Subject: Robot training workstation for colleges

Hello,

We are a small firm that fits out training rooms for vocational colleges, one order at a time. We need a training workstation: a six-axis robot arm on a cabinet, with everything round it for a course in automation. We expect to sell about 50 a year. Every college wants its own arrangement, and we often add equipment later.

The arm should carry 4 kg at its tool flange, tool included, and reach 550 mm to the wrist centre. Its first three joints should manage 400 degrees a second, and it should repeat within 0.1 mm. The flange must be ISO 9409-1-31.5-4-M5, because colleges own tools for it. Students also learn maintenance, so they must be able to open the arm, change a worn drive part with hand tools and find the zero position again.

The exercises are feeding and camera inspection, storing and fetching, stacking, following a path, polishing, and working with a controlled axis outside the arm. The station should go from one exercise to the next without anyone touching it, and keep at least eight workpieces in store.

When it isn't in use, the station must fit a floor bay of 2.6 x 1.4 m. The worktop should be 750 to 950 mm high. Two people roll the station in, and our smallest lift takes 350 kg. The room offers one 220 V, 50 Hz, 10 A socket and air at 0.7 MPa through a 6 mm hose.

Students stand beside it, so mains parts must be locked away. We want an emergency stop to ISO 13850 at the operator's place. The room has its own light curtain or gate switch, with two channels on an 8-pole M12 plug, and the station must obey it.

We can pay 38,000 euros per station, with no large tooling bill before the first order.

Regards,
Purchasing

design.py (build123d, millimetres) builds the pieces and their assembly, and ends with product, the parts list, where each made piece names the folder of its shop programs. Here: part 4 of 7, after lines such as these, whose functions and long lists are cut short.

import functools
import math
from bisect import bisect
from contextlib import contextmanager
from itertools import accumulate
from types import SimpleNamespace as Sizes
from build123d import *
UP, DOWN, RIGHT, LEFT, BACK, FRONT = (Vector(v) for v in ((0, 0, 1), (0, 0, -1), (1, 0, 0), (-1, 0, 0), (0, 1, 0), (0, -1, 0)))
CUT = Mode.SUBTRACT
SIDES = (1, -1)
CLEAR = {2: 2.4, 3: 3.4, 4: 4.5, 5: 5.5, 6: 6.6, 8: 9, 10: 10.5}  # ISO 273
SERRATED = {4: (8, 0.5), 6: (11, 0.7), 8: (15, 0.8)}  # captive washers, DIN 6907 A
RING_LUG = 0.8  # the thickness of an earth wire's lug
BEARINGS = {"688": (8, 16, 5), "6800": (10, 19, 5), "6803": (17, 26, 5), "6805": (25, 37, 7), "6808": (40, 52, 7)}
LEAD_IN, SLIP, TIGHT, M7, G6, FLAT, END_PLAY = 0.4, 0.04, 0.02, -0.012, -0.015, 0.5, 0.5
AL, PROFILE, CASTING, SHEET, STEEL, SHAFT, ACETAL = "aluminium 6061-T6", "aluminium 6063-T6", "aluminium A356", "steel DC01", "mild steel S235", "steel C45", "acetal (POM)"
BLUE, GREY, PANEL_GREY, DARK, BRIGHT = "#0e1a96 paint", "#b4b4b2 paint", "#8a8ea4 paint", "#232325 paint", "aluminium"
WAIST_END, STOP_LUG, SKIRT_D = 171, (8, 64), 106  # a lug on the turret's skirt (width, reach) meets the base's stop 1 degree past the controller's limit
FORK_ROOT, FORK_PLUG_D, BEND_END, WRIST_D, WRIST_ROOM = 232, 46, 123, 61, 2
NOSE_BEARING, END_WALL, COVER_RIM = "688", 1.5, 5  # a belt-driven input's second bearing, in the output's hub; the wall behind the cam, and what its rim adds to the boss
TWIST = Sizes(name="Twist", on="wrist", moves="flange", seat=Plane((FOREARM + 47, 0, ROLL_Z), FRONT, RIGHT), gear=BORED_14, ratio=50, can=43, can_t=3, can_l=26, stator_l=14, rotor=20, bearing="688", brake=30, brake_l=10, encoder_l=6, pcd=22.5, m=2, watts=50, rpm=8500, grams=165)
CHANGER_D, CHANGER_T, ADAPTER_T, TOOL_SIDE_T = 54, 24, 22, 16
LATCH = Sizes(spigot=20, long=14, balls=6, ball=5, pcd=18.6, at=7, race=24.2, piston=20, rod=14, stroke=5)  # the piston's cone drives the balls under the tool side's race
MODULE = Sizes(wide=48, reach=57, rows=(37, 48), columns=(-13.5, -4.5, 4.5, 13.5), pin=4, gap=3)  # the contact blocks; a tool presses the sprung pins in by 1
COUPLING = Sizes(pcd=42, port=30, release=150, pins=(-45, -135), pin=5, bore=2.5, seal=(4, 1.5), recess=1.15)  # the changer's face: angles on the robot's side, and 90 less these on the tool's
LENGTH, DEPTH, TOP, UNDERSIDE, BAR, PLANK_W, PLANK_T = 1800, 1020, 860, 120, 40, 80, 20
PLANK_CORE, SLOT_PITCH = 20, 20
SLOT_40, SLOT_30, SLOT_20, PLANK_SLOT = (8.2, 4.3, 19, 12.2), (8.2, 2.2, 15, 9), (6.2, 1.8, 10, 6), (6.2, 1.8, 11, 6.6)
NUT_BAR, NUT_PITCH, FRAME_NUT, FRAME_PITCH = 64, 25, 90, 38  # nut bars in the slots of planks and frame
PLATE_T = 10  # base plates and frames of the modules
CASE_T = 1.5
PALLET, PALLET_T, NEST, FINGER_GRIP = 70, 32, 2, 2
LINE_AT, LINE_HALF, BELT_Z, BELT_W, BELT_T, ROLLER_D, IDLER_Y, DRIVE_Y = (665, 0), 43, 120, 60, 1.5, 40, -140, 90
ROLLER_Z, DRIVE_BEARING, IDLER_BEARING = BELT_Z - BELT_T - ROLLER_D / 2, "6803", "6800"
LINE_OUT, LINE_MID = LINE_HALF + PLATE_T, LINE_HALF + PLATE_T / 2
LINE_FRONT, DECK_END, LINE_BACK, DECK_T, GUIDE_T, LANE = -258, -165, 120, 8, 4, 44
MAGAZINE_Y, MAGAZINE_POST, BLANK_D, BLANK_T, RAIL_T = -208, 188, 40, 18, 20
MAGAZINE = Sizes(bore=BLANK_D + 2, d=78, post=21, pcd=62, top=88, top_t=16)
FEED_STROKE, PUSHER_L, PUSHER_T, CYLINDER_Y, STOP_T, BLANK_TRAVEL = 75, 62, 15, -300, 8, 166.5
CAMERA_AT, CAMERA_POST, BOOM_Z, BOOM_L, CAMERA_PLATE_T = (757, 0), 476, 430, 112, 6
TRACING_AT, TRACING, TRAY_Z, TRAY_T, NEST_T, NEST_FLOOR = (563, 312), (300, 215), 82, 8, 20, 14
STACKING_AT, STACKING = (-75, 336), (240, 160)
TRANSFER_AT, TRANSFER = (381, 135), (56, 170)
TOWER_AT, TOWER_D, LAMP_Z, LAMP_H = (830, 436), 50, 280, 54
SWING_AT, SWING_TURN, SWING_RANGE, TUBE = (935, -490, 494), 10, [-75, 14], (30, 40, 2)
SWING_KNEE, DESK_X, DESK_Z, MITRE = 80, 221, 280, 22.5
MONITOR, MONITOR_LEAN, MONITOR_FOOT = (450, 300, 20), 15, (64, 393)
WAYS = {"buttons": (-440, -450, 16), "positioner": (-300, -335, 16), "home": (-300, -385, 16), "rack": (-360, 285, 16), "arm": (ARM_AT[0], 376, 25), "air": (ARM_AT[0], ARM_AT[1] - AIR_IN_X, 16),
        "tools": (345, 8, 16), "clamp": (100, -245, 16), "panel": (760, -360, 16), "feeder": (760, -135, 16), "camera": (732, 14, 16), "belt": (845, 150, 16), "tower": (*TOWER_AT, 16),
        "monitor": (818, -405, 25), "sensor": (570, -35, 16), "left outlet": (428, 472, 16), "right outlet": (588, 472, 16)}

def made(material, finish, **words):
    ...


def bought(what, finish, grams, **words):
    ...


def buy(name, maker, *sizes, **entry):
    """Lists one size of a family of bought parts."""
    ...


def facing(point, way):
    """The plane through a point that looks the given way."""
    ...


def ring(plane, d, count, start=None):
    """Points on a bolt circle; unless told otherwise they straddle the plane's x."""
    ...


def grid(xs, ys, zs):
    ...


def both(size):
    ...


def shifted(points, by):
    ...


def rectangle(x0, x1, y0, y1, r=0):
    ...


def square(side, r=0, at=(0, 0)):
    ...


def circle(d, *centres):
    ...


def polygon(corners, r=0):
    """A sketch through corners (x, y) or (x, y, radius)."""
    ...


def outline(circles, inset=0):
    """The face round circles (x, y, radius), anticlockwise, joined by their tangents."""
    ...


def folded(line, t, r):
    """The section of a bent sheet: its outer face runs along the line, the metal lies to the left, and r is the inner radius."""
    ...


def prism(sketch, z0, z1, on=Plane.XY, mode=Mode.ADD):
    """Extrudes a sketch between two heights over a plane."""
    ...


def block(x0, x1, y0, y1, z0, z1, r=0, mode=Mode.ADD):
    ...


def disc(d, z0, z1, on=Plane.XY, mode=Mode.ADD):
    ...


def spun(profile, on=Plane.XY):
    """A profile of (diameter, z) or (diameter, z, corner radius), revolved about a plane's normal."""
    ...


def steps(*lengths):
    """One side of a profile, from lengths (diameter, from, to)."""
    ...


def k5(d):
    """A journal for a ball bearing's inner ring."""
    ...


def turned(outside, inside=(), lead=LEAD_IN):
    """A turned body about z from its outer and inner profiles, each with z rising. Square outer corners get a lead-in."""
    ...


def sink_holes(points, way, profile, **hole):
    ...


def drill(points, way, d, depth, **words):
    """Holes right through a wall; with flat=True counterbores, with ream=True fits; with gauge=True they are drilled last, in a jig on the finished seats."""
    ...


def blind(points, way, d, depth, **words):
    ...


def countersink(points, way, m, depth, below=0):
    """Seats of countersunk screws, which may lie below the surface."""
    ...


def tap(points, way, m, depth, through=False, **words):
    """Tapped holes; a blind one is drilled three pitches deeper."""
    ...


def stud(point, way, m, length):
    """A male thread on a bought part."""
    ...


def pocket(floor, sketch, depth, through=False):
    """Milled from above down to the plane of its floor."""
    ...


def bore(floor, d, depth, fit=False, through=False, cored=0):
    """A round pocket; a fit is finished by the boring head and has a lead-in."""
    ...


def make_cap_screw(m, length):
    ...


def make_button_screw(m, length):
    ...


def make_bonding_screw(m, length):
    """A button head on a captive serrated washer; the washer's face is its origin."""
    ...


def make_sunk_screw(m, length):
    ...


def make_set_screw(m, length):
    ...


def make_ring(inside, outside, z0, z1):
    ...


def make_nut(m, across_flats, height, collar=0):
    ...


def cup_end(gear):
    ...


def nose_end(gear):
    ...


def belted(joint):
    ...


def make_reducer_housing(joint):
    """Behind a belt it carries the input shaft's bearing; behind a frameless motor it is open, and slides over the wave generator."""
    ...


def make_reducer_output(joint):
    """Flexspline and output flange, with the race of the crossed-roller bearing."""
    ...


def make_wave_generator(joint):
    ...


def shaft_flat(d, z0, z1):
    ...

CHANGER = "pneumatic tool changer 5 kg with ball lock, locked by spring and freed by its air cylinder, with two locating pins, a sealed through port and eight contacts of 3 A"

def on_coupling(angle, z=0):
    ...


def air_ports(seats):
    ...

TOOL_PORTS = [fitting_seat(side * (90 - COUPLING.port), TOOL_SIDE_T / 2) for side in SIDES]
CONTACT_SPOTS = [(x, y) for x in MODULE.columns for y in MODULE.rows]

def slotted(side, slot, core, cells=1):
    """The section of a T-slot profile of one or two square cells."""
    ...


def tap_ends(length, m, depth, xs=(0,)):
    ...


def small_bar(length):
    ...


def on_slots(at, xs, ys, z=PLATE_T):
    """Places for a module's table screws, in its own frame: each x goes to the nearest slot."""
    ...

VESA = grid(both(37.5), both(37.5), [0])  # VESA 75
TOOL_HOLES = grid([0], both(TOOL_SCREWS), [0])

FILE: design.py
@bought(f"{CHANGER}, tool side", "blackened steel", 110)
def make_changer_plate():
    top, mouth = TOOL_SIDE_T, LATCH.spigot + 0.1
    cone = top - LATCH.at + LATCH.pcd / 2 + LATCH.ball / math.sqrt(2)  # the race, at 45 degrees, touches the balls
    with BuildPart() as plate:
        turned(steps((CHANGER_D, 0, top)), steps((LATCH.race, 0, cone - LATCH.race / 2), (mouth, cone - mouth / 2, top)), lead=0.6)
        drill(shifted(TOOL_HOLES, UP * top), DOWN, 8, top / 2, flat=True)
        drill(TOOL_HOLES, UP, CLEAR[4], top / 2)
        pin = COUPLING.pin  # the pins' holes, and the air's way to the first fitting
        sink_holes([on_coupling(90 - angle, top) for angle in COUPLING.pins], DOWN, [(pin + 1, 0), (pin, 0.5), (pin, 7), (0, 8)])
        blind([on_coupling(90 - COUPLING.port, top)], DOWN, COUPLING.bore, top / 2)
        air_ports(TOOL_PORTS)
    return plate.part

@bought(f"{CHANGER}, tool side", "#4a4a30 plastic", 20)
def make_tool_contacts():
    top = TOOL_SIDE_T - MODULE.gap
    with BuildPart() as contacts:
        block(0, MODULE.rows[-1] + 5, *both(MODULE.columns[-1] + 4), 0, top, 2)
        prism(circle(MODULE.pin + 2, *((y, x) for x, y in CONTACT_SPOTS)), top - 0.3, top, mode=CUT)
        disc(CHANGER_D, 0, top, mode=CUT)
    return contacts.part


BRACKET = Sizes(t=4, wide=54, back=-20, lip=12)  # of the spindle, the cup and the pen
WEB_FACE = BRACKET.back + BRACKET.t


def tool_bracket(*line):
    """Folded from under the hanger, down its back and along the line."""
    prism(folded([(BRACKET.lip, 0), (BRACKET.back, 0), *line], BRACKET.t, BRACKET.t), *both(BRACKET.wide / 2), Plane.XZ)
    tap(TOOL_HOLES, DOWN, 4, BRACKET.t, through=True)


SPINDLE = Sizes(d=52, long=64, boss=17.5, pcd=29, shaft=5, chuck=16, nose=48, shank=3)
SPINDLE_AT = Vector(14, 0, -112)
SPINDLE_SCREWS = grid([0], both(SPINDLE.pcd / 2), [0])
SPINDLE_UNIT = "DC spindle motor 24 V 20 W, 4000 rpm, 52 across, with ER8 collet chuck"


@made(STEEL, "blackened steel")
def make_spindle_bracket():
    floor, end = SPINDLE_AT.Z - BRACKET.t, SPINDLE_AT.X + BRACKET.wide / 2
    with BuildPart() as bracket:
        tool_bracket((BRACKET.back, floor), (end, floor))
        prism(outline([(x, 0, SPINDLE.boss / 2 + 0.2) for x in (SPINDLE_AT.X, end)]), floor, SPINDLE_AT.Z, mode=CUT)
        drill(shifted(SPINDLE_SCREWS, SPINDLE_AT), DOWN, CLEAR[4], BRACKET.t)
    return bracket.part


@bought(SPINDLE_UNIT, "#989090 paint", 380)
def make_spindle_motor():
    with BuildPart() as motor:
        turned(steps((SPINDLE.boss, -BRACKET.t, 0), (SPINDLE.d, 0, SPINDLE.long), (SPINDLE.boss, SPINDLE.long, SPINDLE.long + 6)), lead=1.5)
        add(spun([(0, -BRACKET.t), *steps((SPINDLE.shaft + SLIP, -BRACKET.t, 12), (30 + SLIP, 12, 52)), (0, 52)]), mode=CUT)
        prism(circle(SPINDLE.d - 10) - circle(SPINDLE.boss + 4), SPINDLE.long - 1.5, SPINDLE.long, mode=CUT)
        tap(SPINDLE_SCREWS, UP, 4, 8)
    return motor.part


@bought(SPINDLE_UNIT, "steel", 130)
def make_spindle_shaft():
    nut = 10 - SPINDLE.nose
    with BuildPart() as shaft:
        turned(steps((SPINDLE.chuck - 4, nut, nut + 3), (SPINDLE.chuck, nut + 3, -10), (SPINDLE.shaft, -10, 12 + SLIP), (30, 12 + SLIP, 52 - SLIP)))
        with BuildSketch(Plane.XY.offset(nut)):
            RegularPolygon(6.5, 6, major_radius=False)
        extrude(amount=-10)
        disc(SPINDLE.shank, -SPINDLE.nose, 18 - SPINDLE.nose, mode=CUT)
    return shaft.part


@bought("mounted polishing point 10 x 16, shank 3", "light grey plastic", 4)
def make_polishing_point():
    with BuildPart() as point:
        turned([(5, -42), (10, -37), (10, -26), *steps((SPINDLE.shank + TIGHT, -26, 18))])
    return point.part


PEN_BAR, PEN_D, PEN_Y, PEN_TOP, PEN_END, PEN_IN, PEN_TIP = 20, 8, 66, -30, -105, 45, -192
PEN_X = WEB_FACE + PEN_BAR / 2
PEN_SCREWS, PEN_SCREW = grid([WEB_FACE], [PEN_Y], (PEN_TOP - 7, PEN_TOP - 19)), Vector(PEN_BAR / 2, 0, PEN_END + 12)


@made(STEEL, "blackened steel")
def make_pen_bracket():
    foot = PEN_TOP - 26
    with BuildPart() as bracket:
        prism(rectangle(0, PEN_Y + PEN_BAR / 2, foot, PEN_TOP, 3), BRACKET.back, WEB_FACE, Plane.YZ)
        tool_bracket((BRACKET.back, foot))
        drill(PEN_SCREWS, LEFT, CLEAR[4], BRACKET.t)
    return bracket.part


@made(AL, "#3c3c3c paint")
def make_pen_holder():
    with BuildPart() as holder:
        prism(square(PEN_BAR), PEN_END, PEN_TOP)
        blind([(0, 0, PEN_END)], UP, PEN_D, PEN_IN, ream=True)
        tap(shifted(PEN_SCREWS, -Vector(PEN_X, PEN_Y)), RIGHT, 4, 10)
        tap([PEN_SCREW], LEFT, 4, (PEN_BAR - PEN_D) / 2 + 1, through=True)
    return holder.part


@bought("sprung tracing pen, shank 8", "dark grey plastic", 8)
def make_pen():
    with BuildPart() as pen:
        turned([(1.5, PEN_TIP), (PEN_D - SLIP, PEN_TIP + 14), (PEN_D - SLIP, PEN_END + PEN_IN)])
    return pen.part


CUP_KNEE, CUP_SLANT, CUP_L, BUFFER_TOP = -64, 35, 48, 18  # the cup lies flat on a blank while the forearm passes behind the camera
CUP_LEG = RIGHT.rotate(Axis.Y, CUP_SLANT)
CUP_SEAT = Plane(Vector(BRACKET.back, 0, CUP_KNEE) + CUP_LEG * 30, CUP_LEG, UP.rotate(Axis.Y, CUP_SLANT))
EJECTOR_Z, EJECTOR_PORTS = -24, 7
EJECTOR_SCREWS = grid([0], both(18), [EJECTOR_Z])


@made(STEEL, "blackened steel")
def make_suction_bracket():
    end = CUP_SEAT.origin + CUP_LEG * 15
    with BuildPart() as bracket:
        tool_bracket((BRACKET.back, CUP_KNEE), (end.X, end.Z))
        drill([CUP_SEAT.origin], CUP_SEAT.z_dir, 12.5, BRACKET.t)
        tap(shifted(EJECTOR_SCREWS, RIGHT * WEB_FACE), LEFT, 4, BRACKET.t, through=True)
    return bracket.part


@bought("spring plunger M12 for a suction cup, stroke 10, with push-in port for 3 tube", "nickel", 35)
def make_cup_plunger():
    with BuildPart() as plunger:
        with BuildSketch():
            RegularPolygon(8.5, 6, major_radius=False)
        extrude(amount=-5)
        turned(steps((6, 10 - CUP_L, 16 - CUP_L), (12, 16 - CUP_L, 20 - CUP_L), (7, 20 - CUP_L, -4)))
        stud((0, 0, 0), UP, 12, BUFFER_TOP)
        disc(2, -CUP_L, BUFFER_TOP, mode=CUT)
    return plunger.part


@bought("flat suction cup 30, push-on", "black rubber", 4, material="rubber NBR")
def make_suction_cup():
    with BuildPart() as cup:
        turned([(30, 0), (30, 1), (13, 8), (13, 16)], [(27, 0), (5.6, 6), (5.6, 16)], lead=0)
    return cup.part


@bought("vacuum ejector, nozzle 0.5, with silencer, push-in ports for 3 tube and a two-wire vacuum switch 24 V", "light grey plastic", 30)
def make_vacuum_ejector():
    with BuildPart() as ejector:
        block(WEB_FACE, 0, -24, 24, EJECTOR_Z - 10, EJECTOR_Z + 10, 2)
        drill(EJECTOR_SCREWS, LEFT, CLEAR[4], -WEB_FACE)
        blind(grid([0], both(EJECTOR_PORTS), [EJECTOR_Z]), LEFT, 2, 8)
    return ejector.part


GRIPPER = "parallel gripper with air cylinder and rack and pinion, bore 25, stroke 22, closed by spring with 40 N a jaw, opened by air, with a reed switch 24 V"
JAW_STROKE, JAW_OUT, JAW_L, GUIDE_Z, LUG_END, FINGER_T, FINGER_ROOT = 11, 35, 12, -78, -96, 8, 12  # jaws and fingers are sized open, and rest shut
PINION_D, RACK_ZS = 6, (GUIDE_Z + 9, GUIDE_Z + 13 - SLIP)
FINGER_SCREWS = grid([0], [JAW_OUT], (GUIDE_Z - 5, LUG_END + 4))


@bought(GRIPPER, "#8a7a80 paint", 380)
def make_gripper():
    with BuildPart() as gripper:
        block(-17, 17, -26, 26, GUIDE_Z + 16, 0, 2)
        block(-10, 10, *both(JAW_OUT + 2), GUIDE_Z, GUIDE_Z + 16)
        block(-6, 6, *both(JAW_OUT), GUIDE_Z + 2, GUIDE_Z + 13, mode=CUT)
        for side in SIDES:
            block(-4, 4, side * JAW_OUT, side * (JAW_OUT - JAW_L - JAW_STROKE), GUIDE_Z, GUIDE_Z + 2, mode=CUT)
        add(spun([(0, GUIDE_Z + 13), *steps((3 + SLIP, GUIDE_Z + 13, GUIDE_Z + 18), (5 + SLIP, GUIDE_Z + 18, GUIDE_Z + 20)), (0, GUIDE_Z + 20)]), mode=CUT)
        tap(TOOL_HOLES, DOWN, 4, 11)
    return gripper.part


@bought(GRIPPER, "steel", 1.4)
def make_gripper_pinion():
    with BuildPart() as pinion:
        turned(steps((PINION_D - 0.2, *RACK_ZS), (3, RACK_ZS[1], GUIDE_Z + 18 + SLIP), (5, GUIDE_Z + 18 + SLIP, GUIDE_Z + 20 - SLIP)), lead=0)
    return pinion.part


@bought(GRIPPER, "steel", 35)
def make_gripper_jaw():
    with BuildPart() as jaw:
        block(*both(6 - SLIP), JAW_OUT - JAW_L, JAW_OUT, GUIDE_Z + 2 + SLIP, GUIDE_Z + 8)
        block(PINION_D / 2, 6 - SLIP, JAW_OUT - JAW_L, JAW_OUT, GUIDE_Z + 8, RACK_ZS[0])
        block(PINION_D / 2, 6 - SLIP, -4, JAW_OUT, *RACK_ZS)
        block(*both(4 - SLIP), JAW_OUT - JAW_L, JAW_OUT, GUIDE_Z - 1, GUIDE_Z + 3)
        block(-6, 6, JAW_OUT - JAW_L, JAW_OUT, LUG_END, GUIDE_Z - SLIP)
        tap(FINGER_SCREWS, FRONT, 4, JAW_L, through=True)
    return jaw.part


def finger(tip):
    """Screwed to the outside of a jaw; the tip's corners run from its back round to its gripping face."""
    back = JAW_OUT + FINGER_ROOT
    with BuildPart() as part:
        prism(polygon([(JAW_OUT, LUG_END), (JAW_OUT, GUIDE_Z - 0.5), (back, GUIDE_Z - 0.5), *tip]), *both(FINGER_T / 2), Plane.YZ)
        drill(FINGER_SCREWS, BACK, CLEAR[4], FINGER_ROOT)
    return part.part


@made(AL, DARK)
def make_part_finger():
    """A pair closes from 46 to 24, on blanks, blocks and the sleeve"""
    return finger([(JAW_OUT + FINGER_ROOT, LUG_END - 5), (30, LUG_END - 12), (28, -130), (23, -130), (23, LUG_END)])


@made(AL, DARK)
def make_pallet_finger():
    """A pair closes from 74 to 52, into a pallet's grips at 66 or on the wedge block"""
    face, shank_face = 37, 37.5 + FINGER_GRIP
    return finger([(JAW_OUT + FINGER_ROOT, -145), (face + 1, -145), (face, -144), (face, -126), (shank_face, -123), (shank_face, LUG_END)])


# ---------------------------------------------------------------- Conveyor and feeder
LILAC = "#b4b4d2 paint"
LINE_SCREWS = on_slots(LINE_AT, [-75], (-150, 90)) + on_slots(LINE_AT, [65], (-180, -90))
SIDE_FEET, BED_YS, GUIDE_YS, COVER_YS, MAGAZINE_YS = (-230, 60), (-95, 40), (-120, -10), (35, 105), (-248, -178)
DECK_Z, SIDE_TOP, BED_Z = BELT_Z - DECK_T, BELT_Z + 1, BELT_Z - BELT_T - 0.3 - PLATE_T / 2
MOTOR_SCREWS, MOTOR_GAP = [(DRIVE_Y + y, ROLLER_Z + z) for y in (-24, 24) for z in (-15, 15)], 45
LEG_SCREWS = grid(both(LINE_MID), [LINE_FRONT - PLATE_T], (30, 85))
VALVE_SCREWS, STOP_SCREWS, BRACKET_SCREWS = grid([84], (-254, -222), [BELT_Z]), grid(both(12), [26], [0]), grid(both(20), [CYLINDER_Y], [BELT_Z - DECK_T / 2])
BELT_SENSOR = (-LINE_MID, GUIDE_YS[1] - 25)


@made(AL, BRIGHT)
def make_conveyor_base():
    with BuildPart() as base:
        block(-85, LINE_OUT, LINE_FRONT, LINE_BACK, 0, PLATE_T)
        block(0, 76, -195, -75, 0, PLATE_T, 3)
        drill(LINE_SCREWS, DOWN, CLEAR[6], PLATE_T)
        countersink(grid(both(LINE_MID), SIDE_FEET, [0]), UP, 4, PLATE_T)
    return base.part


def conveyor_side(side):
    """Its inner face is x = 0."""
    _, outside, width = BEARINGS[DRIVE_BEARING]
    inward, mid, seat = LEFT * side, side * PLATE_T / 2, width + END_PLAY * (side < 0)
    with BuildPart() as plate:
        prism(polygon([(LINE_FRONT, PLATE_T), (LINE_BACK, PLATE_T), (LINE_BACK, SIDE_TOP), (DECK_END, SIDE_TOP), (DECK_END, DECK_Z), (LINE_FRONT, DECK_Z)]), 0, side * PLATE_T, Plane.YZ)
        prism(circle(outside - 3, (DRIVE_Y, ROLLER_Z)), *both(PLATE_T), Plane.YZ, CUT)
        bore(facing((side * seat, DRIVE_Y, ROLLER_Z), inward), outside + M7, seat, fit=True, cored=outside - 3)
        pocket(facing((side * PLATE_T, IDLER_Y, ROLLER_Z), inward), rectangle(-2.75, 2.75, -7, 7, 2.5), PLATE_T, through=True)  # the idler slides here to tension the belt
        countersink(grid([side * PLATE_T], BED_YS, [BED_Z]), inward, 4, PLATE_T)
        tap(grid([mid], SIDE_FEET, [PLATE_T]), UP, 4, 12)
        tap(grid([mid], GUIDE_YS + COVER_YS[:1], [SIDE_TOP]), DOWN, 4, 8)
        tap(grid([mid], MAGAZINE_YS, [DECK_Z]), DOWN, 4, 11)
        tap([(mid, LINE_FRONT, point.Z) for point in LEG_SCREWS[:2]], BACK, 4, 12)
        if side > 0:
            drill([(0, y, z) for y, z in MOTOR_SCREWS], RIGHT, CLEAR[4], PLATE_T)
        else:
            tap([(mid, BELT_SENSOR[1], SIDE_TOP)], DOWN, 4, 9)
    return plate.part


@made(AL, "#4a4c48 paint")
def make_right_conveyor_side():
    return conveyor_side(1)


@made(AL, "#4a4c48 paint")
def make_left_conveyor_side():
    return conveyor_side(-1)


@made(AL, BRIGHT)
def make_belt_bed():
    with BuildPart() as bed:
        block(*both(LINE_HALF), IDLER_Y + 28, DRIVE_Y - 32, *both(PLATE_T / 2))
        for side in SIDES:
            tap(grid([side * LINE_HALF], BED_YS, [0]), LEFT * side, 4, 12)
    return bed.part


ROLLER_HALF, JOURNAL_END = 35, LINE_OUT + MOTOR_GAP - 6


@made(AL, BRIGHT)
def make_drive_roller():
    journal, _, width = BEARINGS[DRIVE_BEARING]
    with BuildPart() as roller:
        crown = [(ROLLER_D - 0.6, -ROLLER_HALF), *steps((ROLLER_D, *both(BELT_W / 4))), (ROLLER_D - 0.6, ROLLER_HALF)]  # keeps the belt in the middle
        turned(steps((k5(journal), -LINE_HALF - width, -LINE_HALF), (journal + 2.5, -LINE_HALF, -ROLLER_HALF)) + crown + steps((journal + 2.5, ROLLER_HALF, LINE_HALF), (k5(journal), LINE_HALF, JOURNAL_END)))
        blind([(0, 0, JOURNAL_END)], DOWN, 8, 20, ream=True)
        tap([(journal / 2, 0, JOURNAL_END - 9)], LEFT, 4, 6, through=True)
    return roller.part


@made(AL, BRIGHT)
def make_idler_roller():
    _, outside, width = BEARINGS[IDLER_BEARING]
    with BuildPart() as roller:
        turned(steps((ROLLER_D, *both(ROLLER_HALF))), steps((outside + M7, -ROLLER_HALF, width - ROLLER_HALF), (16, *both(ROLLER_HALF - width)), (outside + M7, ROLLER_HALF - width, ROLLER_HALF)))
    return roller.part


@made("stainless steel 303", "stainless steel")
def make_idler_axle():
    journal, _, width = BEARINGS[IDLER_BEARING]
    with BuildPart() as axle:
        turned(steps((k5(journal), -LINE_HALF, width - ROLLER_HALF), (journal + 2, *both(ROLLER_HALF - width)), (k5(journal), ROLLER_HALF - width, LINE_HALF)))
        tap_ends(2 * LINE_HALF, 5, 14)
    return axle.part


BELT_MOTOR = "brushless gear motor 24 V 25 W 60 rpm with driver"


@bought(BELT_MOTOR, "#dcdcdc paint", 800)
def make_belt_motor():
    with BuildPart() as case:
        prism(square(60, 5), -70, 0)
        prism(square(62) - square(59, 4.5), -63, -62, mode=CUT)  # seam of the end shield
        for turn in range(0, 360, 90):  # flutes along the case
            for y in both(16):
                prism(Rot(0, 0, turn) * rectangle(28.5, 31, y - 1.5, y + 1.5), -62, -10, mode=CUT)
        disc(8.1, -10, 0, mode=CUT)
        disc(30, -40, -10, mode=CUT)
        tap([(z - ROLLER_Z, y - DRIVE_Y, 0) for y, z in MOTOR_SCREWS], DOWN, 4, 8, through=True)
    return case.part


@bought(BELT_MOTOR, "#6e2c44 paint", 200)
def make_belt_motor_cap():
    with BuildPart() as cap:
        turned(steps((60, -107, -70)), lead=2)
    return cap.part


@bought(BELT_MOTOR, "#28286e plastic", 60)
def make_belt_motor_box():
    with BuildPart() as box:
        block(0, 42, -16, 16, -102, -72, 3)
        disc(60, -107, -70, mode=CUT)
    return box.part


@bought(BELT_MOTOR, "steel", 140)
def make_belt_motor_shaft():
    with BuildPart() as shaft:
        turned(steps((29, -39.9, -10.1), (8, -10.1, 24)))
        shaft_flat(8, 6, 24)
    return shaft.part


@made(AL, "#cfc8e0 paint")
def make_belt_guide():
    with BuildPart() as guide:
        block(LANE / 2, LINE_OUT, DECK_END + 1, 12, *both(GUIDE_T / 2), 2)
        drill(grid([LINE_MID], (*GUIDE_YS, BELT_SENSOR[1]), [GUIDE_T / 2]), DOWN, CLEAR[4], GUIDE_T)
    return guide.part


@made(AL, "#bcd0e6 paint")
def make_roller_cover():
    with BuildPart() as cover:
        block(*both(LINE_OUT), 14, LINE_BACK, 0, GUIDE_T, 2)
        drill(grid(both(LINE_MID), COVER_YS[:1], [0]), UP, CLEAR[4], GUIDE_T)
        tap(STOP_SCREWS, UP, 4, GUIDE_T, through=True)
    return cover.part


@made(ACETAL, "#c8c014 plastic")
def make_blank_stop():
    with BuildPart() as stop:
        prism(polygon([(-21, -32), (0, -16), (21, -32), (21, 34), (-21, 34)], 2), 0, STOP_T)
        drill(STOP_SCREWS, UP, CLEAR[4], STOP_T)
    return stop.part


@made(AL, LILAC)
def make_feeder_leg():
    with BuildPart() as leg:
        prism(rectangle(-LINE_OUT, 122, 0, DECK_Z, 2), 0, PLATE_T, Plane.XZ)
        countersink(shifted(LEG_SCREWS, FRONT * LINE_FRONT), BACK, 4, PLATE_T)
    return leg.part


@made(AL, "#cfc8e0 paint")
def make_feeder_deck():
    front = LINE_FRONT - PLATE_T
    with BuildPart() as deck:
        prism(polygon([(-LINE_OUT, DECK_END - 0.3), (-LINE_OUT, front), (-26, front), (-26, CYLINDER_Y + DECK_T), (26, CYLINDER_Y + DECK_T), (26, front), (122, front), (122, -208), (LINE_OUT, -208), (LINE_OUT, DECK_END - 0.3)], 2), DECK_Z, BELT_Z)
        drill(grid(both(LINE_MID), MAGAZINE_YS, [BELT_Z]), DOWN, CLEAR[4], DECK_T)
        tap(shifted(BRACKET_SCREWS, BACK * DECK_T), BACK, 4, 10)
        tap(VALVE_SCREWS, DOWN, 4, DECK_T, through=True)
    return deck.part


@made(AL, LILAC)
def make_feeder_rail():
    with BuildPart() as rail:
        block(BLANK_D / 2 + 0.5, LINE_OUT, LINE_FRONT - PLATE_T, DECK_END - 3, *both(RAIL_T / 2), 2)
        drill(grid([LINE_MID], MAGAZINE_YS, [RAIL_T / 2]), DOWN, CLEAR[4], RAIL_T)
    return rail.part


MAGAZINE_POSTS, MAGAZINE_TURNS = ring(Plane.XY, MAGAZINE.pcd, 4), range(45, 360, 90)


@made(AL, LILAC)
def make_magazine_plate():
    with BuildPart() as plate:
        block(*both(LINE_OUT), LINE_FRONT - PLATE_T - MAGAZINE_Y, DECK_END - 3 - MAGAZINE_Y, 0, DECK_T, 2)
        disc(MAGAZINE.bore + 1, 0, DECK_T, mode=CUT)
        drill(grid(both(LINE_MID), [y - MAGAZINE_Y for y in MAGAZINE_YS], [0]), UP, CLEAR[4], DECK_T)
        countersink(MAGAZINE_POSTS, UP, 4, DECK_T)
    return plate.part


@made(PROFILE, LILAC)
def make_magazine_post():
    """A fluted stave, hollowed to the blanks: the four make a slotted tube."""
    with BuildPart() as post:
        with BuildSketch() as stave:
            with Locations((-MAGAZINE.pcd / 2, 0)):
                Circle(MAGAZINE.d / 2)
                Circle(MAGAZINE.bore / 2, mode=CUT)
            Rectangle(MAGAZINE.bore, MAGAZINE.post, mode=Mode.INTERSECT)
            fillet(stave.vertices(), 1.5)
            with Locations(((MAGAZINE.d - MAGAZINE.pcd) / 2 + 1, 0)):
                Circle(3, mode=CUT)
        extrude(amount=MAGAZINE_POST / 2, both=True)
        tap_ends(MAGAZINE_POST, 4, 11)
    return post.part


@made(AL, BRIGHT)
def make_magazine_ring():
    """A funnel with a lug over each post."""
    top = MAGAZINE.top_t
    with BuildPart() as funnel:
        turned(steps((MAGAZINE.top, 0, top)), [(MAGAZINE.bore - 0.5, 0), (MAGAZINE.bore - 0.5, top / 2), (MAGAZINE.bore + 9, top)])
        for turn in MAGAZINE_TURNS:
            pocket(Plane.XY.offset(top / 2), Rot(0, 0, turn + 45) * rectangle(MAGAZINE.pcd / 2 - 1, MAGAZINE.top / 2 + 9, -17, 17, 5.2), top / 2)
        drill(shifted(MAGAZINE_POSTS, UP * top), DOWN, CLEAR[4], top)
    return funnel.part


@made(ACETAL, "#a0b050 plastic")
def make_blank():
    return make_ring(0, BLANK_D, 0, BLANK_T)


FEED_Z, FEED_SIDE, FEED_L, FEED_ROD_OUT = 11, 29, FEED_STROKE + 35, 4.7  # the cylinder's axis over the deck, and its catalogue sizes
FEED_FACE = facing((0, CYLINDER_Y, BELT_Z + FEED_Z), BACK)
FEED_SCREWS = grid(both(9), both(9), [0])


@made(AL, LILAC)
def make_cylinder_bracket():
    with BuildPart() as bracket:
        block(-26, 26, -16, FEED_Z + DECK_T, 0, DECK_T, 2)
        disc(13, 0, DECK_T, mode=CUT)
        countersink(shifted(FEED_SCREWS, UP * DECK_T), DOWN, 4, DECK_T)
        drill([FEED_FACE.to_local_coords(point) for point in BRACKET_SCREWS], UP, CLEAR[4], DECK_T)
    return bracket.part


@made(ACETAL, "white plastic")
def make_pusher():
    with BuildPart() as pusher:
        block(*both(BLANK_D / 2 + 0.2), 0, PUSHER_L, 1, 1 + PUSHER_T, 2)
        tap([(0, 0, FEED_Z)], BACK, 6, 14)
    return pusher.part


FEED_CYLINDER = "compact air cylinder, bore 16, stroke 75, 29 square, rod end M6"
PUSHER_Y = MAGAZINE_Y - BLANK_D / 2 - 0.3 - PUSHER_L


@bought(FEED_CYLINDER, BRIGHT, 160)
def make_feed_cylinder():
    with BuildPart() as barrel:
        prism(square(FEED_SIDE, 3), -FEED_L, 0)
        disc(8.1, -14, 0, mode=CUT)
        disc(16, -FEED_STROKE - 26, -14, mode=CUT)
        tap(FEED_SCREWS, DOWN, 4, 12, through=True)
    return barrel.part


@bought(FEED_CYLINDER, "steel", 45)
def make_feed_rod():
    with BuildPart() as rod:
        turned(steps((15.9, -FEED_STROKE - 26, -FEED_STROKE - 14), (8, -FEED_STROKE - 14, FEED_ROD_OUT)), lead=0)
        stud((0, 0, FEED_ROD_OUT), UP, 6, 16)
    return rod.part


@bought("solenoid valve 5/3 24 V, both ports vented when dead, with throttles", "#b446aa plastic", 120)
def make_feed_valve():
    with BuildPart() as valve:
        block(58, 110, -264, -212, BELT_Z, BELT_Z + 24, 8)
        drill(shifted(VALVE_SCREWS, UP * 24), DOWN, 7.5, 5, flat=True)
        drill(VALVE_SCREWS, UP, CLEAR[4], 24)
    return valve.part


# ---------------------------------------------------------------- Camera
CAMERA_SCREWS = on_slots(CAMERA_AT, both(30), both(42))
GUSSET, GUSSET_HOLE = 34, 22
BOOM_BOLTS = [BOOM_Z + side * (PLANK_T / 2 + GUSSET_HOLE) for side in SIDES]


@made(AL, "#c8a0a8 paint")
def make_camera_foot():
    with BuildPart() as foot:
        block(-38, 45, -55, 55, 0, PLATE_T, 3)
        drill([Vector(WAYS["camera"][:2]) - Vector(CAMERA_AT)], UP, WAYS["camera"][2], PLATE_T)
        drill(CAMERA_SCREWS, DOWN, CLEAR[6], PLATE_T)
        countersink([(0, 0, 0)], UP, 8, PLATE_T)
        tap(grid([0], both(15 + GUSSET_HOLE), [PLATE_T]), DOWN, 5, PLATE_T, through=True)
    return foot.part


@made(PROFILE, DARK)
def make_camera_post():
    with BuildPart() as post:
        prism(slotted(30, SLOT_30, 6.8), 0, CAMERA_POST)
        tap([(0, 0, 0)], UP, 8, 17)
        bolts = grid([15], [0], [z - PLATE_T for z in (BOOM_Z, *BOOM_BOLTS)])
        blind(bolts, LEFT, 9, SLOT_30[1] + 1)
        drill(bolts, LEFT, CLEAR[5], 30)
        drill([(0, 15, GUSSET_HOLE)], FRONT, CLEAR[5], 30)
    return post.part


@bought("cast corner bracket for 30 profile", BRIGHT, 22)
def make_gusset():
    with BuildPart() as gusset:
        prism(polygon([(0, 0), (GUSSET, 0), (GUSSET, 4), (4, GUSSET), (0, GUSSET)]), -14, 14, Plane.YZ)
        block(-11, 11, 4, GUSSET, 4, GUSSET, mode=CUT)
        drill([(0, GUSSET_HOLE, 0)], UP, CLEAR[5], 4)
        drill([(0, 0, GUSSET_HOLE)], BACK, CLEAR[5], 4)
    return gusset.part


@made(PROFILE, DARK)
def make_camera_boom():
    with BuildPart() as boom:
        add(small_bar(BOOM_L))
        drill([(PLANK_T / 2, 0, GUSSET_HOLE - BOOM_L / 2)], LEFT, CLEAR[5], PLANK_T)
    return boom.part


CAMERA_HOLES = grid([22], both(9), [0])


@made(AL, "#e4e4e4 paint")
def make_camera_plate():
    with BuildPart() as plate:
        block(-12, 32, -18, 18, 0, CAMERA_PLATE_T, 3)
        countersink([(0, 0, CAMERA_PLATE_T)], DOWN, 5, CAMERA_PLATE_T)
        drill(CAMERA_HOLES, UP, CLEAR[3], CAMERA_PLATE_T)
    return plate.part


@bought("industrial camera with lens, PoE 3 W", "#28467d paint", 160)
def make_camera():
    with BuildPart() as camera:
        block(-10, 34, -15, 15, 0, 30, 2)
        disc(28, 0, 34, facing((-10, 0, 15), LEFT))
        tap(CAMERA_HOLES, UP, 3, 6, through=True)
    return camera.part


# ---------------------------------------------------------------- Tracing board and trays
SPACER_L, TRAY_EDGE = TRAY_Z - TRAY_T - PLATE_T, 12
BOARD_W, TANGRAM_L = TRACING[0] / 2, 85
TRACING_POSTS = grid((TRAY_EDGE, BOARD_W - TRAY_EDGE), both(TRACING[1] / 2 - TRAY_EDGE), [0])
TANGRAM_POSTS = grid((TRAY_EDGE - BOARD_W, -TRAY_EDGE), [(TANGRAM_L - TRACING[1]) / 2], [0])
ASSEMBLY_POSTS = grid((TRAY_EDGE - BOARD_W, -TRAY_EDGE), [TANGRAM_L / 2], [0])
STACKING_POSTS = grid(both(STACKING[0] / 2 - 9), both(STACKING[1] / 2 - 9), [0])
TRANSFER_POSTS = grid([0], both(TRANSFER[1] / 2 - 25), [0])
TRACING_SCREWS, STACKING_SCREWS, TRANSFER_SCREWS = on_slots(TRACING_AT, both(100), [0]), on_slots(STACKING_AT, both(65), [-62]), on_slots(TRANSFER_AT, [5], both(NUT_PITCH))
WAVE = Sizes(start=18, half=38, high=11, banks=(-75, -63))  # the tracing board's wavy path
JIG_AT, JIG_SCREWS = Vector(-72, 42), grid([0], both(24), [0])


def tray_base(size, posts, screws):
    with BuildPart() as base:
        block(*both(size[0] / 2), *both(size[1] / 2), 0, PLATE_T, 3)
        tap(posts, UP, 6, PLATE_T, through=True)
        drill(screws, DOWN, CLEAR[6], PLATE_T)
    return base.part


@made(AL, "#c08c5c paint")
def make_tracing_base():
    return tray_base(TRACING, TRACING_POSTS + TANGRAM_POSTS + ASSEMBLY_POSTS, TRACING_SCREWS)


@made(AL, BRIGHT)
def make_stacking_base():
    return tray_base(STACKING, STACKING_POSTS, STACKING_SCREWS)


@made(AL, DARK)
def make_transfer_base():
    return tray_base(TRANSFER, TRANSFER_POSTS, TRANSFER_SCREWS)


@made(AL, "#3c3c3c paint")
def make_tray_spacer():
    return make_ring(8, 16, 0, SPACER_L)


@made(AL, "#b4b48c paint")
def make_tracing_board():
    with BuildPart() as board:
        block(0.5, BOARD_W, *both(TRACING[1] / 2), -TRAY_T, 0, 2)
        with BuildSketch(Plane.XY.offset(-TRAY_T)):
            with Locations((75, 68)):
                with GridLocations(33, 0, 4, 1):
                    RectangleRounded(23, 36, 4)
            with Locations((26, -4)):
                Circle(14)
            add(polygon([tuple(Vector(68, 14) + Vector(13 if k % 2 else 27, 0).rotate(Axis.Z, 30 * k + 30))[:2] for k in range(12)], 1))
            add(rectangle(102, 134, -28, 26, 2))
            with BuildLine():
                banks = [[(WAVE.start + k * WAVE.half / 2, y + WAVE.high * (0, 1, 0, -1)[k % 4]) for k in range(7)] for y in WAVE.banks]
                for bank in banks:
                    for k in (0, 2, 4):
                        ThreePointArc(*bank[k:k + 3])
                for k in (0, -1):
                    Line(banks[0][k], banks[1][k])
            make_face()
            add(rectangle(BOARD_W / 2 - 2.5, BOARD_W / 2 + 2.5, -TRACING[1], -94, 2))  # the paths' starting notch
        extrude(amount=TRAY_T, dir=UP, mode=CUT)
        countersink(TRACING_POSTS, DOWN, 6, TRAY_T)
    return board.part


# Pockets: oblongs (x, y, length, width), rounds (x, y, diameter) and polygons (x, y, sides, diameter, first corner's angle)
FIGURE_DEEP, FIGURE_R = 4, 2.2
TRAY_FIGURES = [(-119, -20, 27, 27), (-32, 0, 27, 57), (-88, -31, 22, 10)], [(-118, 21, 31), (-62, -24, 21)], [(-88, -3, 6, 31, 30), (-85, 27, 3, 28, 270), (-61, 13, 5, 26, 90)]
INSERT_FIGURES = [(15, 0, 12, 50), (-9, -17, 24, 16)], [(-9, 12, 25)], []
NEST_ROOM = (52, 64)


def figures(floor, oblongs, rounds, polygons):
    for x, y, long, wide in oblongs:
        pocket(floor, Pos(x, y) * rectangle(*both(long / 2), *both(wide / 2), FIGURE_R), FIGURE_DEEP)
    for x, y, d in rounds:
        bore(floor.shift_origin(floor.origin + Vector(x, y)), d, FIGURE_DEEP)
    for x, y, sides, d, angle in polygons:
        pocket(floor, polygon([(point.X, point.Y) for point in ring(Plane((x, y, 0)), d, sides, angle)], FIGURE_R), FIGURE_DEEP)


@made(AL, "#96bcb0 paint")
def make_shape_tray():
    middle = TANGRAM_POSTS[0].Y
    with BuildPart() as tray:
        block(-BOARD_W, -0.5, middle - TANGRAM_L / 2, middle + TANGRAM_L / 2 - 0.5, -TRAY_T, 0, 2)
        figures(Plane((0, middle, -FIGURE_DEEP)), *TRAY_FIGURES)
        countersink(TANGRAM_POSTS, DOWN, 6, TRAY_T)
    return tray.part


@made(AL, "#8cb4b8 paint")
def make_assembly_tray():
    with BuildPart() as tray:
        block(-BOARD_W, -0.5, TANGRAM_L - TRACING[1] / 2 + 0.5, TRACING[1] / 2, -TRAY_T, 0, 2)
        countersink(ASSEMBLY_POSTS, DOWN, 6, TRAY_T)
        tap(shifted(JIG_SCREWS, JIG_AT), DOWN, 4, TRAY_T, through=True)
    return tray.part


@made(AL, "#32325a paint")
def make_assembly_nest():
    with BuildPart() as nest:
        block(-32, 32, -38, 38, 0, NEST_T, 3)
        pocket(Plane.XY.offset(NEST_FLOOR), rectangle(*both(NEST_ROOM[0] / 2), *both(NEST_ROOM[1] / 2), 5.2), NEST_T - NEST_FLOOR)
        bore(facing((0, 0, NEST_FLOOR - 3), UP), 31, 3)  # for the round block
        countersink(shifted(JIG_SCREWS, UP * NEST_FLOOR), DOWN, 4, NEST_FLOOR)
    return nest.part


@made(AL, BRIGHT)
def make_nest_insert():
    """The workpiece that lies in the nest."""
    with BuildPart() as insert:
        block(*both(NEST_ROOM[0] / 2 - 0.3), *both(NEST_ROOM[1] / 2 - 0.3), 0, TRAY_T, 5.5)
        figures(Plane.XY.offset(TRAY_T - FIGURE_DEEP), *INSERT_FIGURES)
    return insert.part


@made(AL, BRIGHT)
def make_stacking_tray():
    with BuildPart() as tray:
        block(*both(STACKING[0] / 2), *both(STACKING[1] / 2), -TRAY_T, 0, 3)
        for cell in grid((-78, -26, 26, 78), both(35), [-2]):
            pocket(facing(cell, UP), rectangle(-24, 24, -33, 33, 5.2), 2)
        countersink(STACKING_POSTS, DOWN, 6, TRAY_T)
    return tray.part


@made(AL, "#b4b45a paint")
def make_transfer_tray():
    with BuildPart() as tray:
        block(*both(TRANSFER[0] / 2), *both(TRANSFER[1] / 2), -TRAY_T, 0, 3)
        for x, y, _ in grid(both(TRANSFER[0] / 2), both(40), [0]):  # finger notches
            prism(rectangle(x - 10, x + 10, y - 5, y + 5, 4), -TRAY_T, 0, mode=CUT)
        countersink(TRANSFER_POSTS, DOWN, 6, TRAY_T)
    return tray.part


# ---------------------------------------------------------------- Signal tower
TOWER = "LED signal tower 50, three colours, 24 V, on a folding pole"


def bayonet(z, mode=Mode.ADD):
    disc(36, z - 3, z, mode=mode)
    disc(42, z - 6, z - 3, mode=mode)


def make_tower_tier(z0, z1, cap=False):
    with BuildPart() as tier:
        disc(TOWER_D, z0, z1)
        bayonet(z0)
        if not cap:
            bayonet(z1, CUT)
    return tier.part


@bought(TOWER, "#c8c8c8 paint", 320)
def make_tower_stand():
    with BuildPart() as stand:
        turned([*steps((58, 0, PLATE_T), (24, PLATE_T, 20), (18, 20, 155), (64, 155, 167)), (30, 178), *steps((30, 186, 190), (36, 190, 212), (26, 212, 218), (36, 218, 238)), (TOWER_D, 248), (TOWER_D, LAMP_Z)], lead=1)
        bayonet(LAMP_Z, CUT)
        drill(grid(both(SLOT_PITCH), [0], [0]), UP, CLEAR[6], PLATE_T)
    return stand.part


# ---------------------------------------------------------------- Monitor arm (its own frame: the pivot on z, x along the arm)
LUG_T, BRACKET_T, BRACKET_HALF, WASHER_T, PACKER_T, WAVE_ROOM = 6, 4, 52, 2, 2, 0.8
LUG_Z = TUBE[1] / 2 + WASHER_T
POST_FACE = Vector(LENGTH / 2 - SWING_AT[0], -DEPTH / 2 - SWING_AT[1])  # the post's outer corner, from the pivot
POST_SCREWS = grid([POST_FACE.X - BAR / 2], [POST_FACE.Y - BRACKET_T], both(FRAME_PITCH))
SIDE_SCREWS = grid([POST_FACE.X], [POST_FACE.Y + BAR / 2], both(FRAME_PITCH))
SWING_RISE = 210
SWING_TOP, STRAP_T, STRAP_W = DESK_Z - 6, 6, 48


@made(STEEL, GREY)
def make_post_bracket():
    x, y = POST_FACE.X + BRACKET_T, POST_FACE.Y - BRACKET_T
    with BuildPart() as bracket:
        prism(folded([(x - 46, y), (x + PACKER_T, y), (x + PACKER_T, y + 42)], BRACKET_T, BRACKET_T), *both(BRACKET_HALF))
        drill(POST_SCREWS, BACK, CLEAR[6], BRACKET_T)
        drill(shifted(SIDE_SCREWS, RIGHT * PACKER_T), RIGHT, CLEAR[6], BRACKET_T)
    return bracket.part


@made(STEEL, GREY)
def make_pivot_lug():
    root = POST_FACE.X + BRACKET_T + PACKER_T
    with BuildPart() as lug:
        prism(polygon([(root, -16), (20, -16, 5), (20, 16, 5), (root, 16)]), 0, LUG_T)
        drill([(0, 0, 0)], UP, CLEAR[10], LUG_T)
    return lug.part


def box_tube(z0, z1, start=0, end=0):
    """A box tube along z; start and end lean its cuts toward y."""
    wide, high, wall = TUBE
    with BuildPart() as tube:
        block(*both(wide / 2), *both(high / 2), z0 - high, z1 + high, 2 * wall)
        block(*both(wide / 2 - wall), *both(high / 2 - wall), z0 - high, z1 + high, wall, CUT)
        split(bisect_by=Plane((0, 0, z0), z_dir=UP.rotate(Axis.X, start)))
        split(bisect_by=Plane((0, 0, z1), z_dir=DOWN.rotate(Axis.X, end)))
    return tube.part


SWING_HEEL, SLANT = -18, SWING_RISE * math.sqrt(2)


@made(STEEL, GREY)
def make_swing_root():
    with BuildPart() as root:
        add(box_tube(SWING_HEEL, SWING_KNEE, end=-MITRE))
        drill([(0, TUBE[1] / 2, 0)], FRONT, CLEAR[10], TUBE[1])
    return root.part


@made(STEEL, GREY)
def make_swing_slant():
    return box_tube(0, SLANT, MITRE, -MITRE)


@made(STEEL, GREY)
def make_swing_neck():
    return box_tube(0, SWING_TOP - SWING_RISE, MITRE)


NECK_X = SWING_KNEE + SWING_RISE - DESK_X

KEYBOARD_SCREWS, MOUSE_SCREWS = grid([0], both(45), [0]), grid([NECK_X + 42], both(25), [0])


@made(STEEL, GREY)
def make_desk_plate():
    with BuildPart() as plate:
        half = [(170, 36), (24, 36), (24, 58), (-24, 58), (-24, 36), (-130, 20)]
        prism(polygon(half + [(x, -y) for x, y in half[::-1]], 4), -STRAP_T, 0)
        drill(KEYBOARD_SCREWS, DOWN, CLEAR[6], STRAP_T)
        drill(MOUSE_SCREWS, DOWN, CLEAR[4], STRAP_T)
    return plate.part


DESK_T, DESK_SPLIT = 3, 72


def round_corner(tray, way):
    """The rear outer corner of a tray."""
    fillet(tray.edges().filter_by(Axis.Z).sort_by(Axis((0, 0, 0), way + BACK))[-1], 10)


@made("aluminium 5052-H32", GREY)
def make_keyboard_tray():
    with BuildPart() as tray:
        prism(folded([(70, DESK_T), (-70, DESK_T), (-70, -15)], DESK_T, 4), -218, DESK_SPLIT - 0.5, Plane.YZ)
        round_corner(tray, LEFT)
        with BuildSketch():
            with Locations(*KEYBOARD_SCREWS):
                SlotCenterToCenter(20, CLEAR[6])
        extrude(amount=DESK_T, mode=CUT)
    return tray.part


@made("aluminium 5052-H32", GREY)
def make_mouse_tray():
    with BuildPart() as tray:
        prism(folded([(70, DESK_T), (-86, DESK_T), (-100, -18)], DESK_T, 4), DESK_SPLIT + 0.5, 222, Plane.YZ)
        round_corner(tray, RIGHT)
        countersink(shifted(MOUSE_SCREWS, UP * DESK_T), DOWN, 4, DESK_T)
    return tray.part


LEANING = Plane((0, MONITOR_FOOT[0], MONITOR_FOOT[1] - DESK_Z), RIGHT, FRONT.rotate(Axis.X, -MONITOR_LEAN))
MONITOR_BACK = LEANING.shift_origin(LEANING.from_local_coords((0, MONITOR[1] / 2))).offset(-MONITOR[2])
STRAP_Y, VESA_T = 150, 3


@made(STEEL, GREY)
def make_monitor_strap():
    behind = MONITOR_BACK.offset(-VESA_T - STRAP_T)
    top, knee = (tuple(behind.from_local_coords((0, up)))[1:] for up in (30, -70))
    with BuildPart() as strap:
        prism(folded([(-58, -2 * STRAP_T), (STRAP_Y, -2 * STRAP_T), (STRAP_Y, knee[1] - 70), knee, top], STRAP_T, 10), *both(STRAP_W / 2), Plane.YZ)
        tap(shifted(KEYBOARD_SCREWS, DOWN * 2 * STRAP_T), UP, 6, STRAP_T, through=True)
    return strap.part


@made(STEEL, GREY)
def make_monitor_plate():
    with BuildPart() as plate:
        prism(square(95, 6), -VESA_T, 0)
        drill(VESA, DOWN, CLEAR[4], VESA_T)
    return plate.part


@bought("21-inch monitor, fed by USB-C 20 V 20 W, VESA 75", "#464646 plastic", 2400)
def make_monitor():
    wide, high, t = MONITOR
    with BuildPart() as monitor:
        block(*both(wide / 2), *both(high / 2), t - 5, t, 2)
        block(-150, 150, -100, 90, 0, t - 5, 10)
        tap(VESA, UP, 4, 9, through=True)
    return monitor.part


# ---------------------------------------------------------------- Putting together: every copy's place, body and step
PLACES, BODIES, JOINS, ORDER, JOINTS, COUPLES, DRIVES, STOPS = {}, {"frame": []}, [], [], [], [], [], []
now = Sizes(place=Location(), body="frame", steps=ORDER, table_nuts=[], motors={}, pins={}, earths={})
SCREW_KINDS = {"Cap": ("ISO4762", make_cap_screw), "Button": ("ISO7380", make_button_screw), "Sunk": ("ISO10642", make_sunk_screw), "Set": ("ISO4026", make_set_screw)}
SCREW_LENGTHS = (4, 5, 6, 8, 10, 12, 14, 16, 20, 22, 25, 30, 35, 40, 45, 50, 55, 60, 70, 80)


def located(place):
    return place if isinstance(place, Location) else place.location if isinstance(place, Plane) else Location(Vector(place))


def spot(point):
    """A point of the present frame, in the product's."""
    return [round(value, 3) for value in (now.place * Location(Vector(point))).position]


def heading(way):
    return [round(value, 5) for value in (now.place * Location(Vector(way).normalized())).position - now.place.position]


@contextmanager
def within(place=Location(), body=None):
    before = now.place, now.body
    now.place, now.body = now.place * located(place), body or now.body
    yield
    now.place, now.body = before


@contextmanager
def group(name, way=UP, travel=300):
    """What is built aside, and then brought in as one."""
    outer, now.steps, coming = now.steps, [], heading(way)
    yield
    outer += [{"group": name, "steps": now.steps}, {"put": [f"@{name}"], "from": coming, "travel": travel}]
    now.steps = outer


def copy(piece, place=Location(), body=None):
    PLACES.setdefault(piece, []).append(now.place * located(place))
    BODIES.setdefault(body or now.body, []).append(name := f"{piece}-{len(PLACES[piece])}")
    return name


def step(names, way=UP, travel=150, **words):
    now.steps.append({"put": names, **({"from": heading(way), "travel": travel} if now.steps else {}), **words})
    return names


def by_way_of(*moves):
    """The last step's way, from its place outward, if that isn't straight."""
    now.steps[-1] = {"put": now.steps[-1]["put"], "path": [[round(value * move.length, 3) for value in heading(move)] for move in moves]}


def put(piece, place=Location(), way=UP, travel=150, body=None, **joins):
    name = step([copy(piece, place, body)], way, travel)[0]
    JOINS.extend([name, other, how] for how, other in joins.items())
    return name


def put_all(piece, places, way=UP, travel=150, **joins):
    names = step([copy(piece, place) for place in places], way, travel)
    JOINS.extend([name, other, how] for how, other in joins.items() for name in names)
    return names


def screws(m, room, points, way=UP, kind="Cap", travel=5):
    """The longest stock screws that the room takes, their heads on the points. Those of drives and moving parts go in with thread locker."""
    standard, maker = SCREW_KINDS[kind]
    length = max(length for length in SCREW_LENGTHS if length <= room)
    return put_all(buy(f"{kind} screw M{m}x{length}", maker, m, length, bought=f"{standard} M{m}x{length}"), [facing(point, way) for point in points], way, length + travel)


def earth_screw(point, way, leaves):
    """Over a ring lug; gives the end of the earth wire."""
    screw, = bonding_screws(4, 6, [Vector(point) + way * RING_LUG], way)
    return end(screw, point, leaves, "ring M4", row=heading(way))


def earth_stud(on, point, way, leaves):
    """Welded to the inside of a panel, with a lock washer and a nut over the ring lug."""
    outside, washer = SERRATED[4]
    with within(facing(point, way)):
        post = put("Earth stud", weld=on)
        put(buy("Earth lock washer", make_ring, 4.3, outside, 0, washer, bought="serrated lock washer DIN 6798 A 4.3", finish="zinc steel", grams=0.2), (0, 0, 1 + RING_LUG))
        put(buy("Nut M4", make_nut, 4, 7, 3.2, bought="ISO4032 M4"), (0, 0, 1 + RING_LUG + washer))
    return end(post, Vector(point) + way, leaves, "ring M4", row=heading(way))


def bonding_screws(m, room, points, way=UP, travel=5):
    """Their serrated washers cut through paint and anodising."""
    length = max(length for length in SCREW_LENGTHS if length <= room + SERRATED[m][1])
    screw = buy(f"Bonding screw M{m}x{length}", make_bonding_screw, m, length, bought=f"button head screw M{m}x{length} with captive serrated washer, DIN 6900-4", finish="zinc steel", grams=round(m * m * (length + 1.5 * m) / 170, 1))
    return put_all(screw, [facing(point, way) for point in points], way, length + travel)


def table_screws(points, aheads=(NUT_PITCH,) * 4):
    """Down into nut bars, which went into the planks' slots before the front trim. A screw stands ahead of its bar's middle, and a close pair shares one bar."""
    fronts = [point for point in points if point + FRONT * 2 * NUT_PITCH not in points]
    now.table_nuts += [copy("Table nut", (point.X, point.Y + ahead, -PLANK_SLOT[1])) for point, ahead in zip(fronts, aheads)]
    return (bonding_screws if points[0].Z == CASE_T else screws)(6, points[0].Z + PLANK_SLOT[3] - 0.5, points)


def in_slot(point, out, along):
    """A nut's seat behind the lips of a bar's slot, from a point on the bar's face."""
    return Plane(Vector(point) - out * SLOT_40[1], out.cross(along), out)


def hammer_nuts(points, out, along):
    """Dropped into a bar's slot at these points of its face, and turned across it."""
    for point in points:
        seat = in_slot(point, out, along)
        step([copy("Hammer nut", seat)], out, 20, turn={"at": spot(seat.origin), "axis": heading(out), "angle": 90})


def bearing_rings(code):
    inside, outside, _ = BEARINGS[code]
    split_d = inside + 0.32 * (outside - inside)
    return {"inner": (inside, split_d), "outer": (split_d + 0.1, outside)}


def bearing(code, place, way, inner_body, outer_body):
    inside, outside, width = BEARINGS[code]
    listed = lambda grams: {"bought": f"BEARING {code}"} if inside <= 25 else {"bought": f"sealed ball bearing {code} {inside} x {outside} x {width}", "finish": "steel", "grams": grams}
    rings = [buy(f"Bearing {code} {kind} ring", make_ring, *ds, 0, width, **listed(grams)) for (kind, ds), grams in zip(bearing_rings(code).items(), (13, 20))]
    return step([copy(rings[0], place, inner_body), copy(rings[1], place, outer_body)], way, 80)


def hinge(name, on, moves, at, axis, span=None, **words):
    JOINTS.append({"name": name, "type": "hinge", "on": on, "moves": moves, "at": spot(at), "axis": heading(axis), **({"range": span} if span else {}), **words})


def drive(joint, by, rated, peak, speed, **words):
    DRIVES.append({"joint": joint, "by": by, "rated": rated, "peak": peak, "speed": speed, **words})


# Axis, range, rated and peak torque, speed. The ranges are the arm's own; the controller's zones keep it off the table and the modules
# Shoulder and elbow: 80 x 20 / 24 = 67:1, so 5170 and 5830 rpm at full speed, and 1.27 and 0.64 N m give 63 and 32 N m at 75%
AXES = {"Waist": (UP, both(WAIST_END), 51, 127, 465), "Shoulder": (BACK, [-110, 130], 61, 96, 465), "Elbow": (FRONT, [-65, 200], 32, 56, 525),
        "Roll": (RIGHT, [-200, 200], 9, 23, 560), "Bend": (FRONT, both(BEND_END), 8.9, 18, 560), "Twist": (RIGHT, [-455, 455], 4.9, 12, 1000)}


def arm_axis(joint, at):
    axis, span, *_ = AXES[joint.name]
    hinge(joint.name.lower(), joint.on, joint.moves, at, axis, span)
    hinge(f"{joint.name.lower()} input", joint.on, f"{joint.name.lower()} input", at, axis)


def reducer_part(joint, name, share, maker, *sizes, finish="steel"):
    """Lists a part of a joint's reducer, with its share of the mass."""
    build = "keyed input shaft and seats for its two ball bearings" if belted(joint) else "loose wave generator and rear cover"
    what = f"strain wave reducer size {joint.gear.name}, {joint.ratio}:1, with crossed-roller output bearing, seal, {build}"
    return buy(name, maker, *sizes, bought=what, finish=finish, grams=round(share * joint.gear.grams))


def wave_generator(joint):
    return reducer_part(joint, f"{joint.name} wave generator", 0.3 if belted(joint) else 0.19 if joint.gear.hollow else 0.11, make_wave_generator, joint)


def reducer(joint, way, wave=None):
    """Housing, flexspline and seal: over the wave generator of a frameless motor, or with an input shaft whose two bearings take a belt's pull."""
    gear, name, spins = joint.gear, f"Reducer {joint.gear.name}", f"{joint.name.lower()} input"
    parts = [copy(reducer_part(joint, f"{name} housing", 0.43 if gear.hollow else 0.52, make_reducer_housing, joint, finish=BLUE if joint is TWIST else "steel"), body=joint.on),
             output := copy(reducer_part(joint, f"{name} flexspline", 0.18 if belted(joint) else 0.24, make_reducer_output, joint), body=joint.moves),
             copy(reducer_part(joint, f"{name} lip seal", 0.003, make_ring, gear.out, gear.out + 6, nose_end(gear) - 1.5, nose_end(gear), finish="black rubber"), body=joint.on)]
    if belted(joint):
        parts.append(wave := copy(wave_generator(joint), body=spins))
    step(parts, way, 100)
    if belted(joint):  # each is pressed on with the shaft's other end on the anvil, and held in its seat by retaining compound
        for code, z, side, seat, carrier in ((gear.bearing, -gear.boss, DOWN, parts[0], joint.on), (NOSE_BEARING, cup_end(gear), UP, output, joint.moves)):
            inner, outer = bearing(code, (0, 0, z), side, spins, carrier)
            JOINS.extend([[inner, wave, "press"], [outer, seat, "glue"]])
    COUPLES.append({"follows": spins, "drive": joint.name.lower(), "ratio": -joint.ratio, "between": [wave, output], "unit": True})
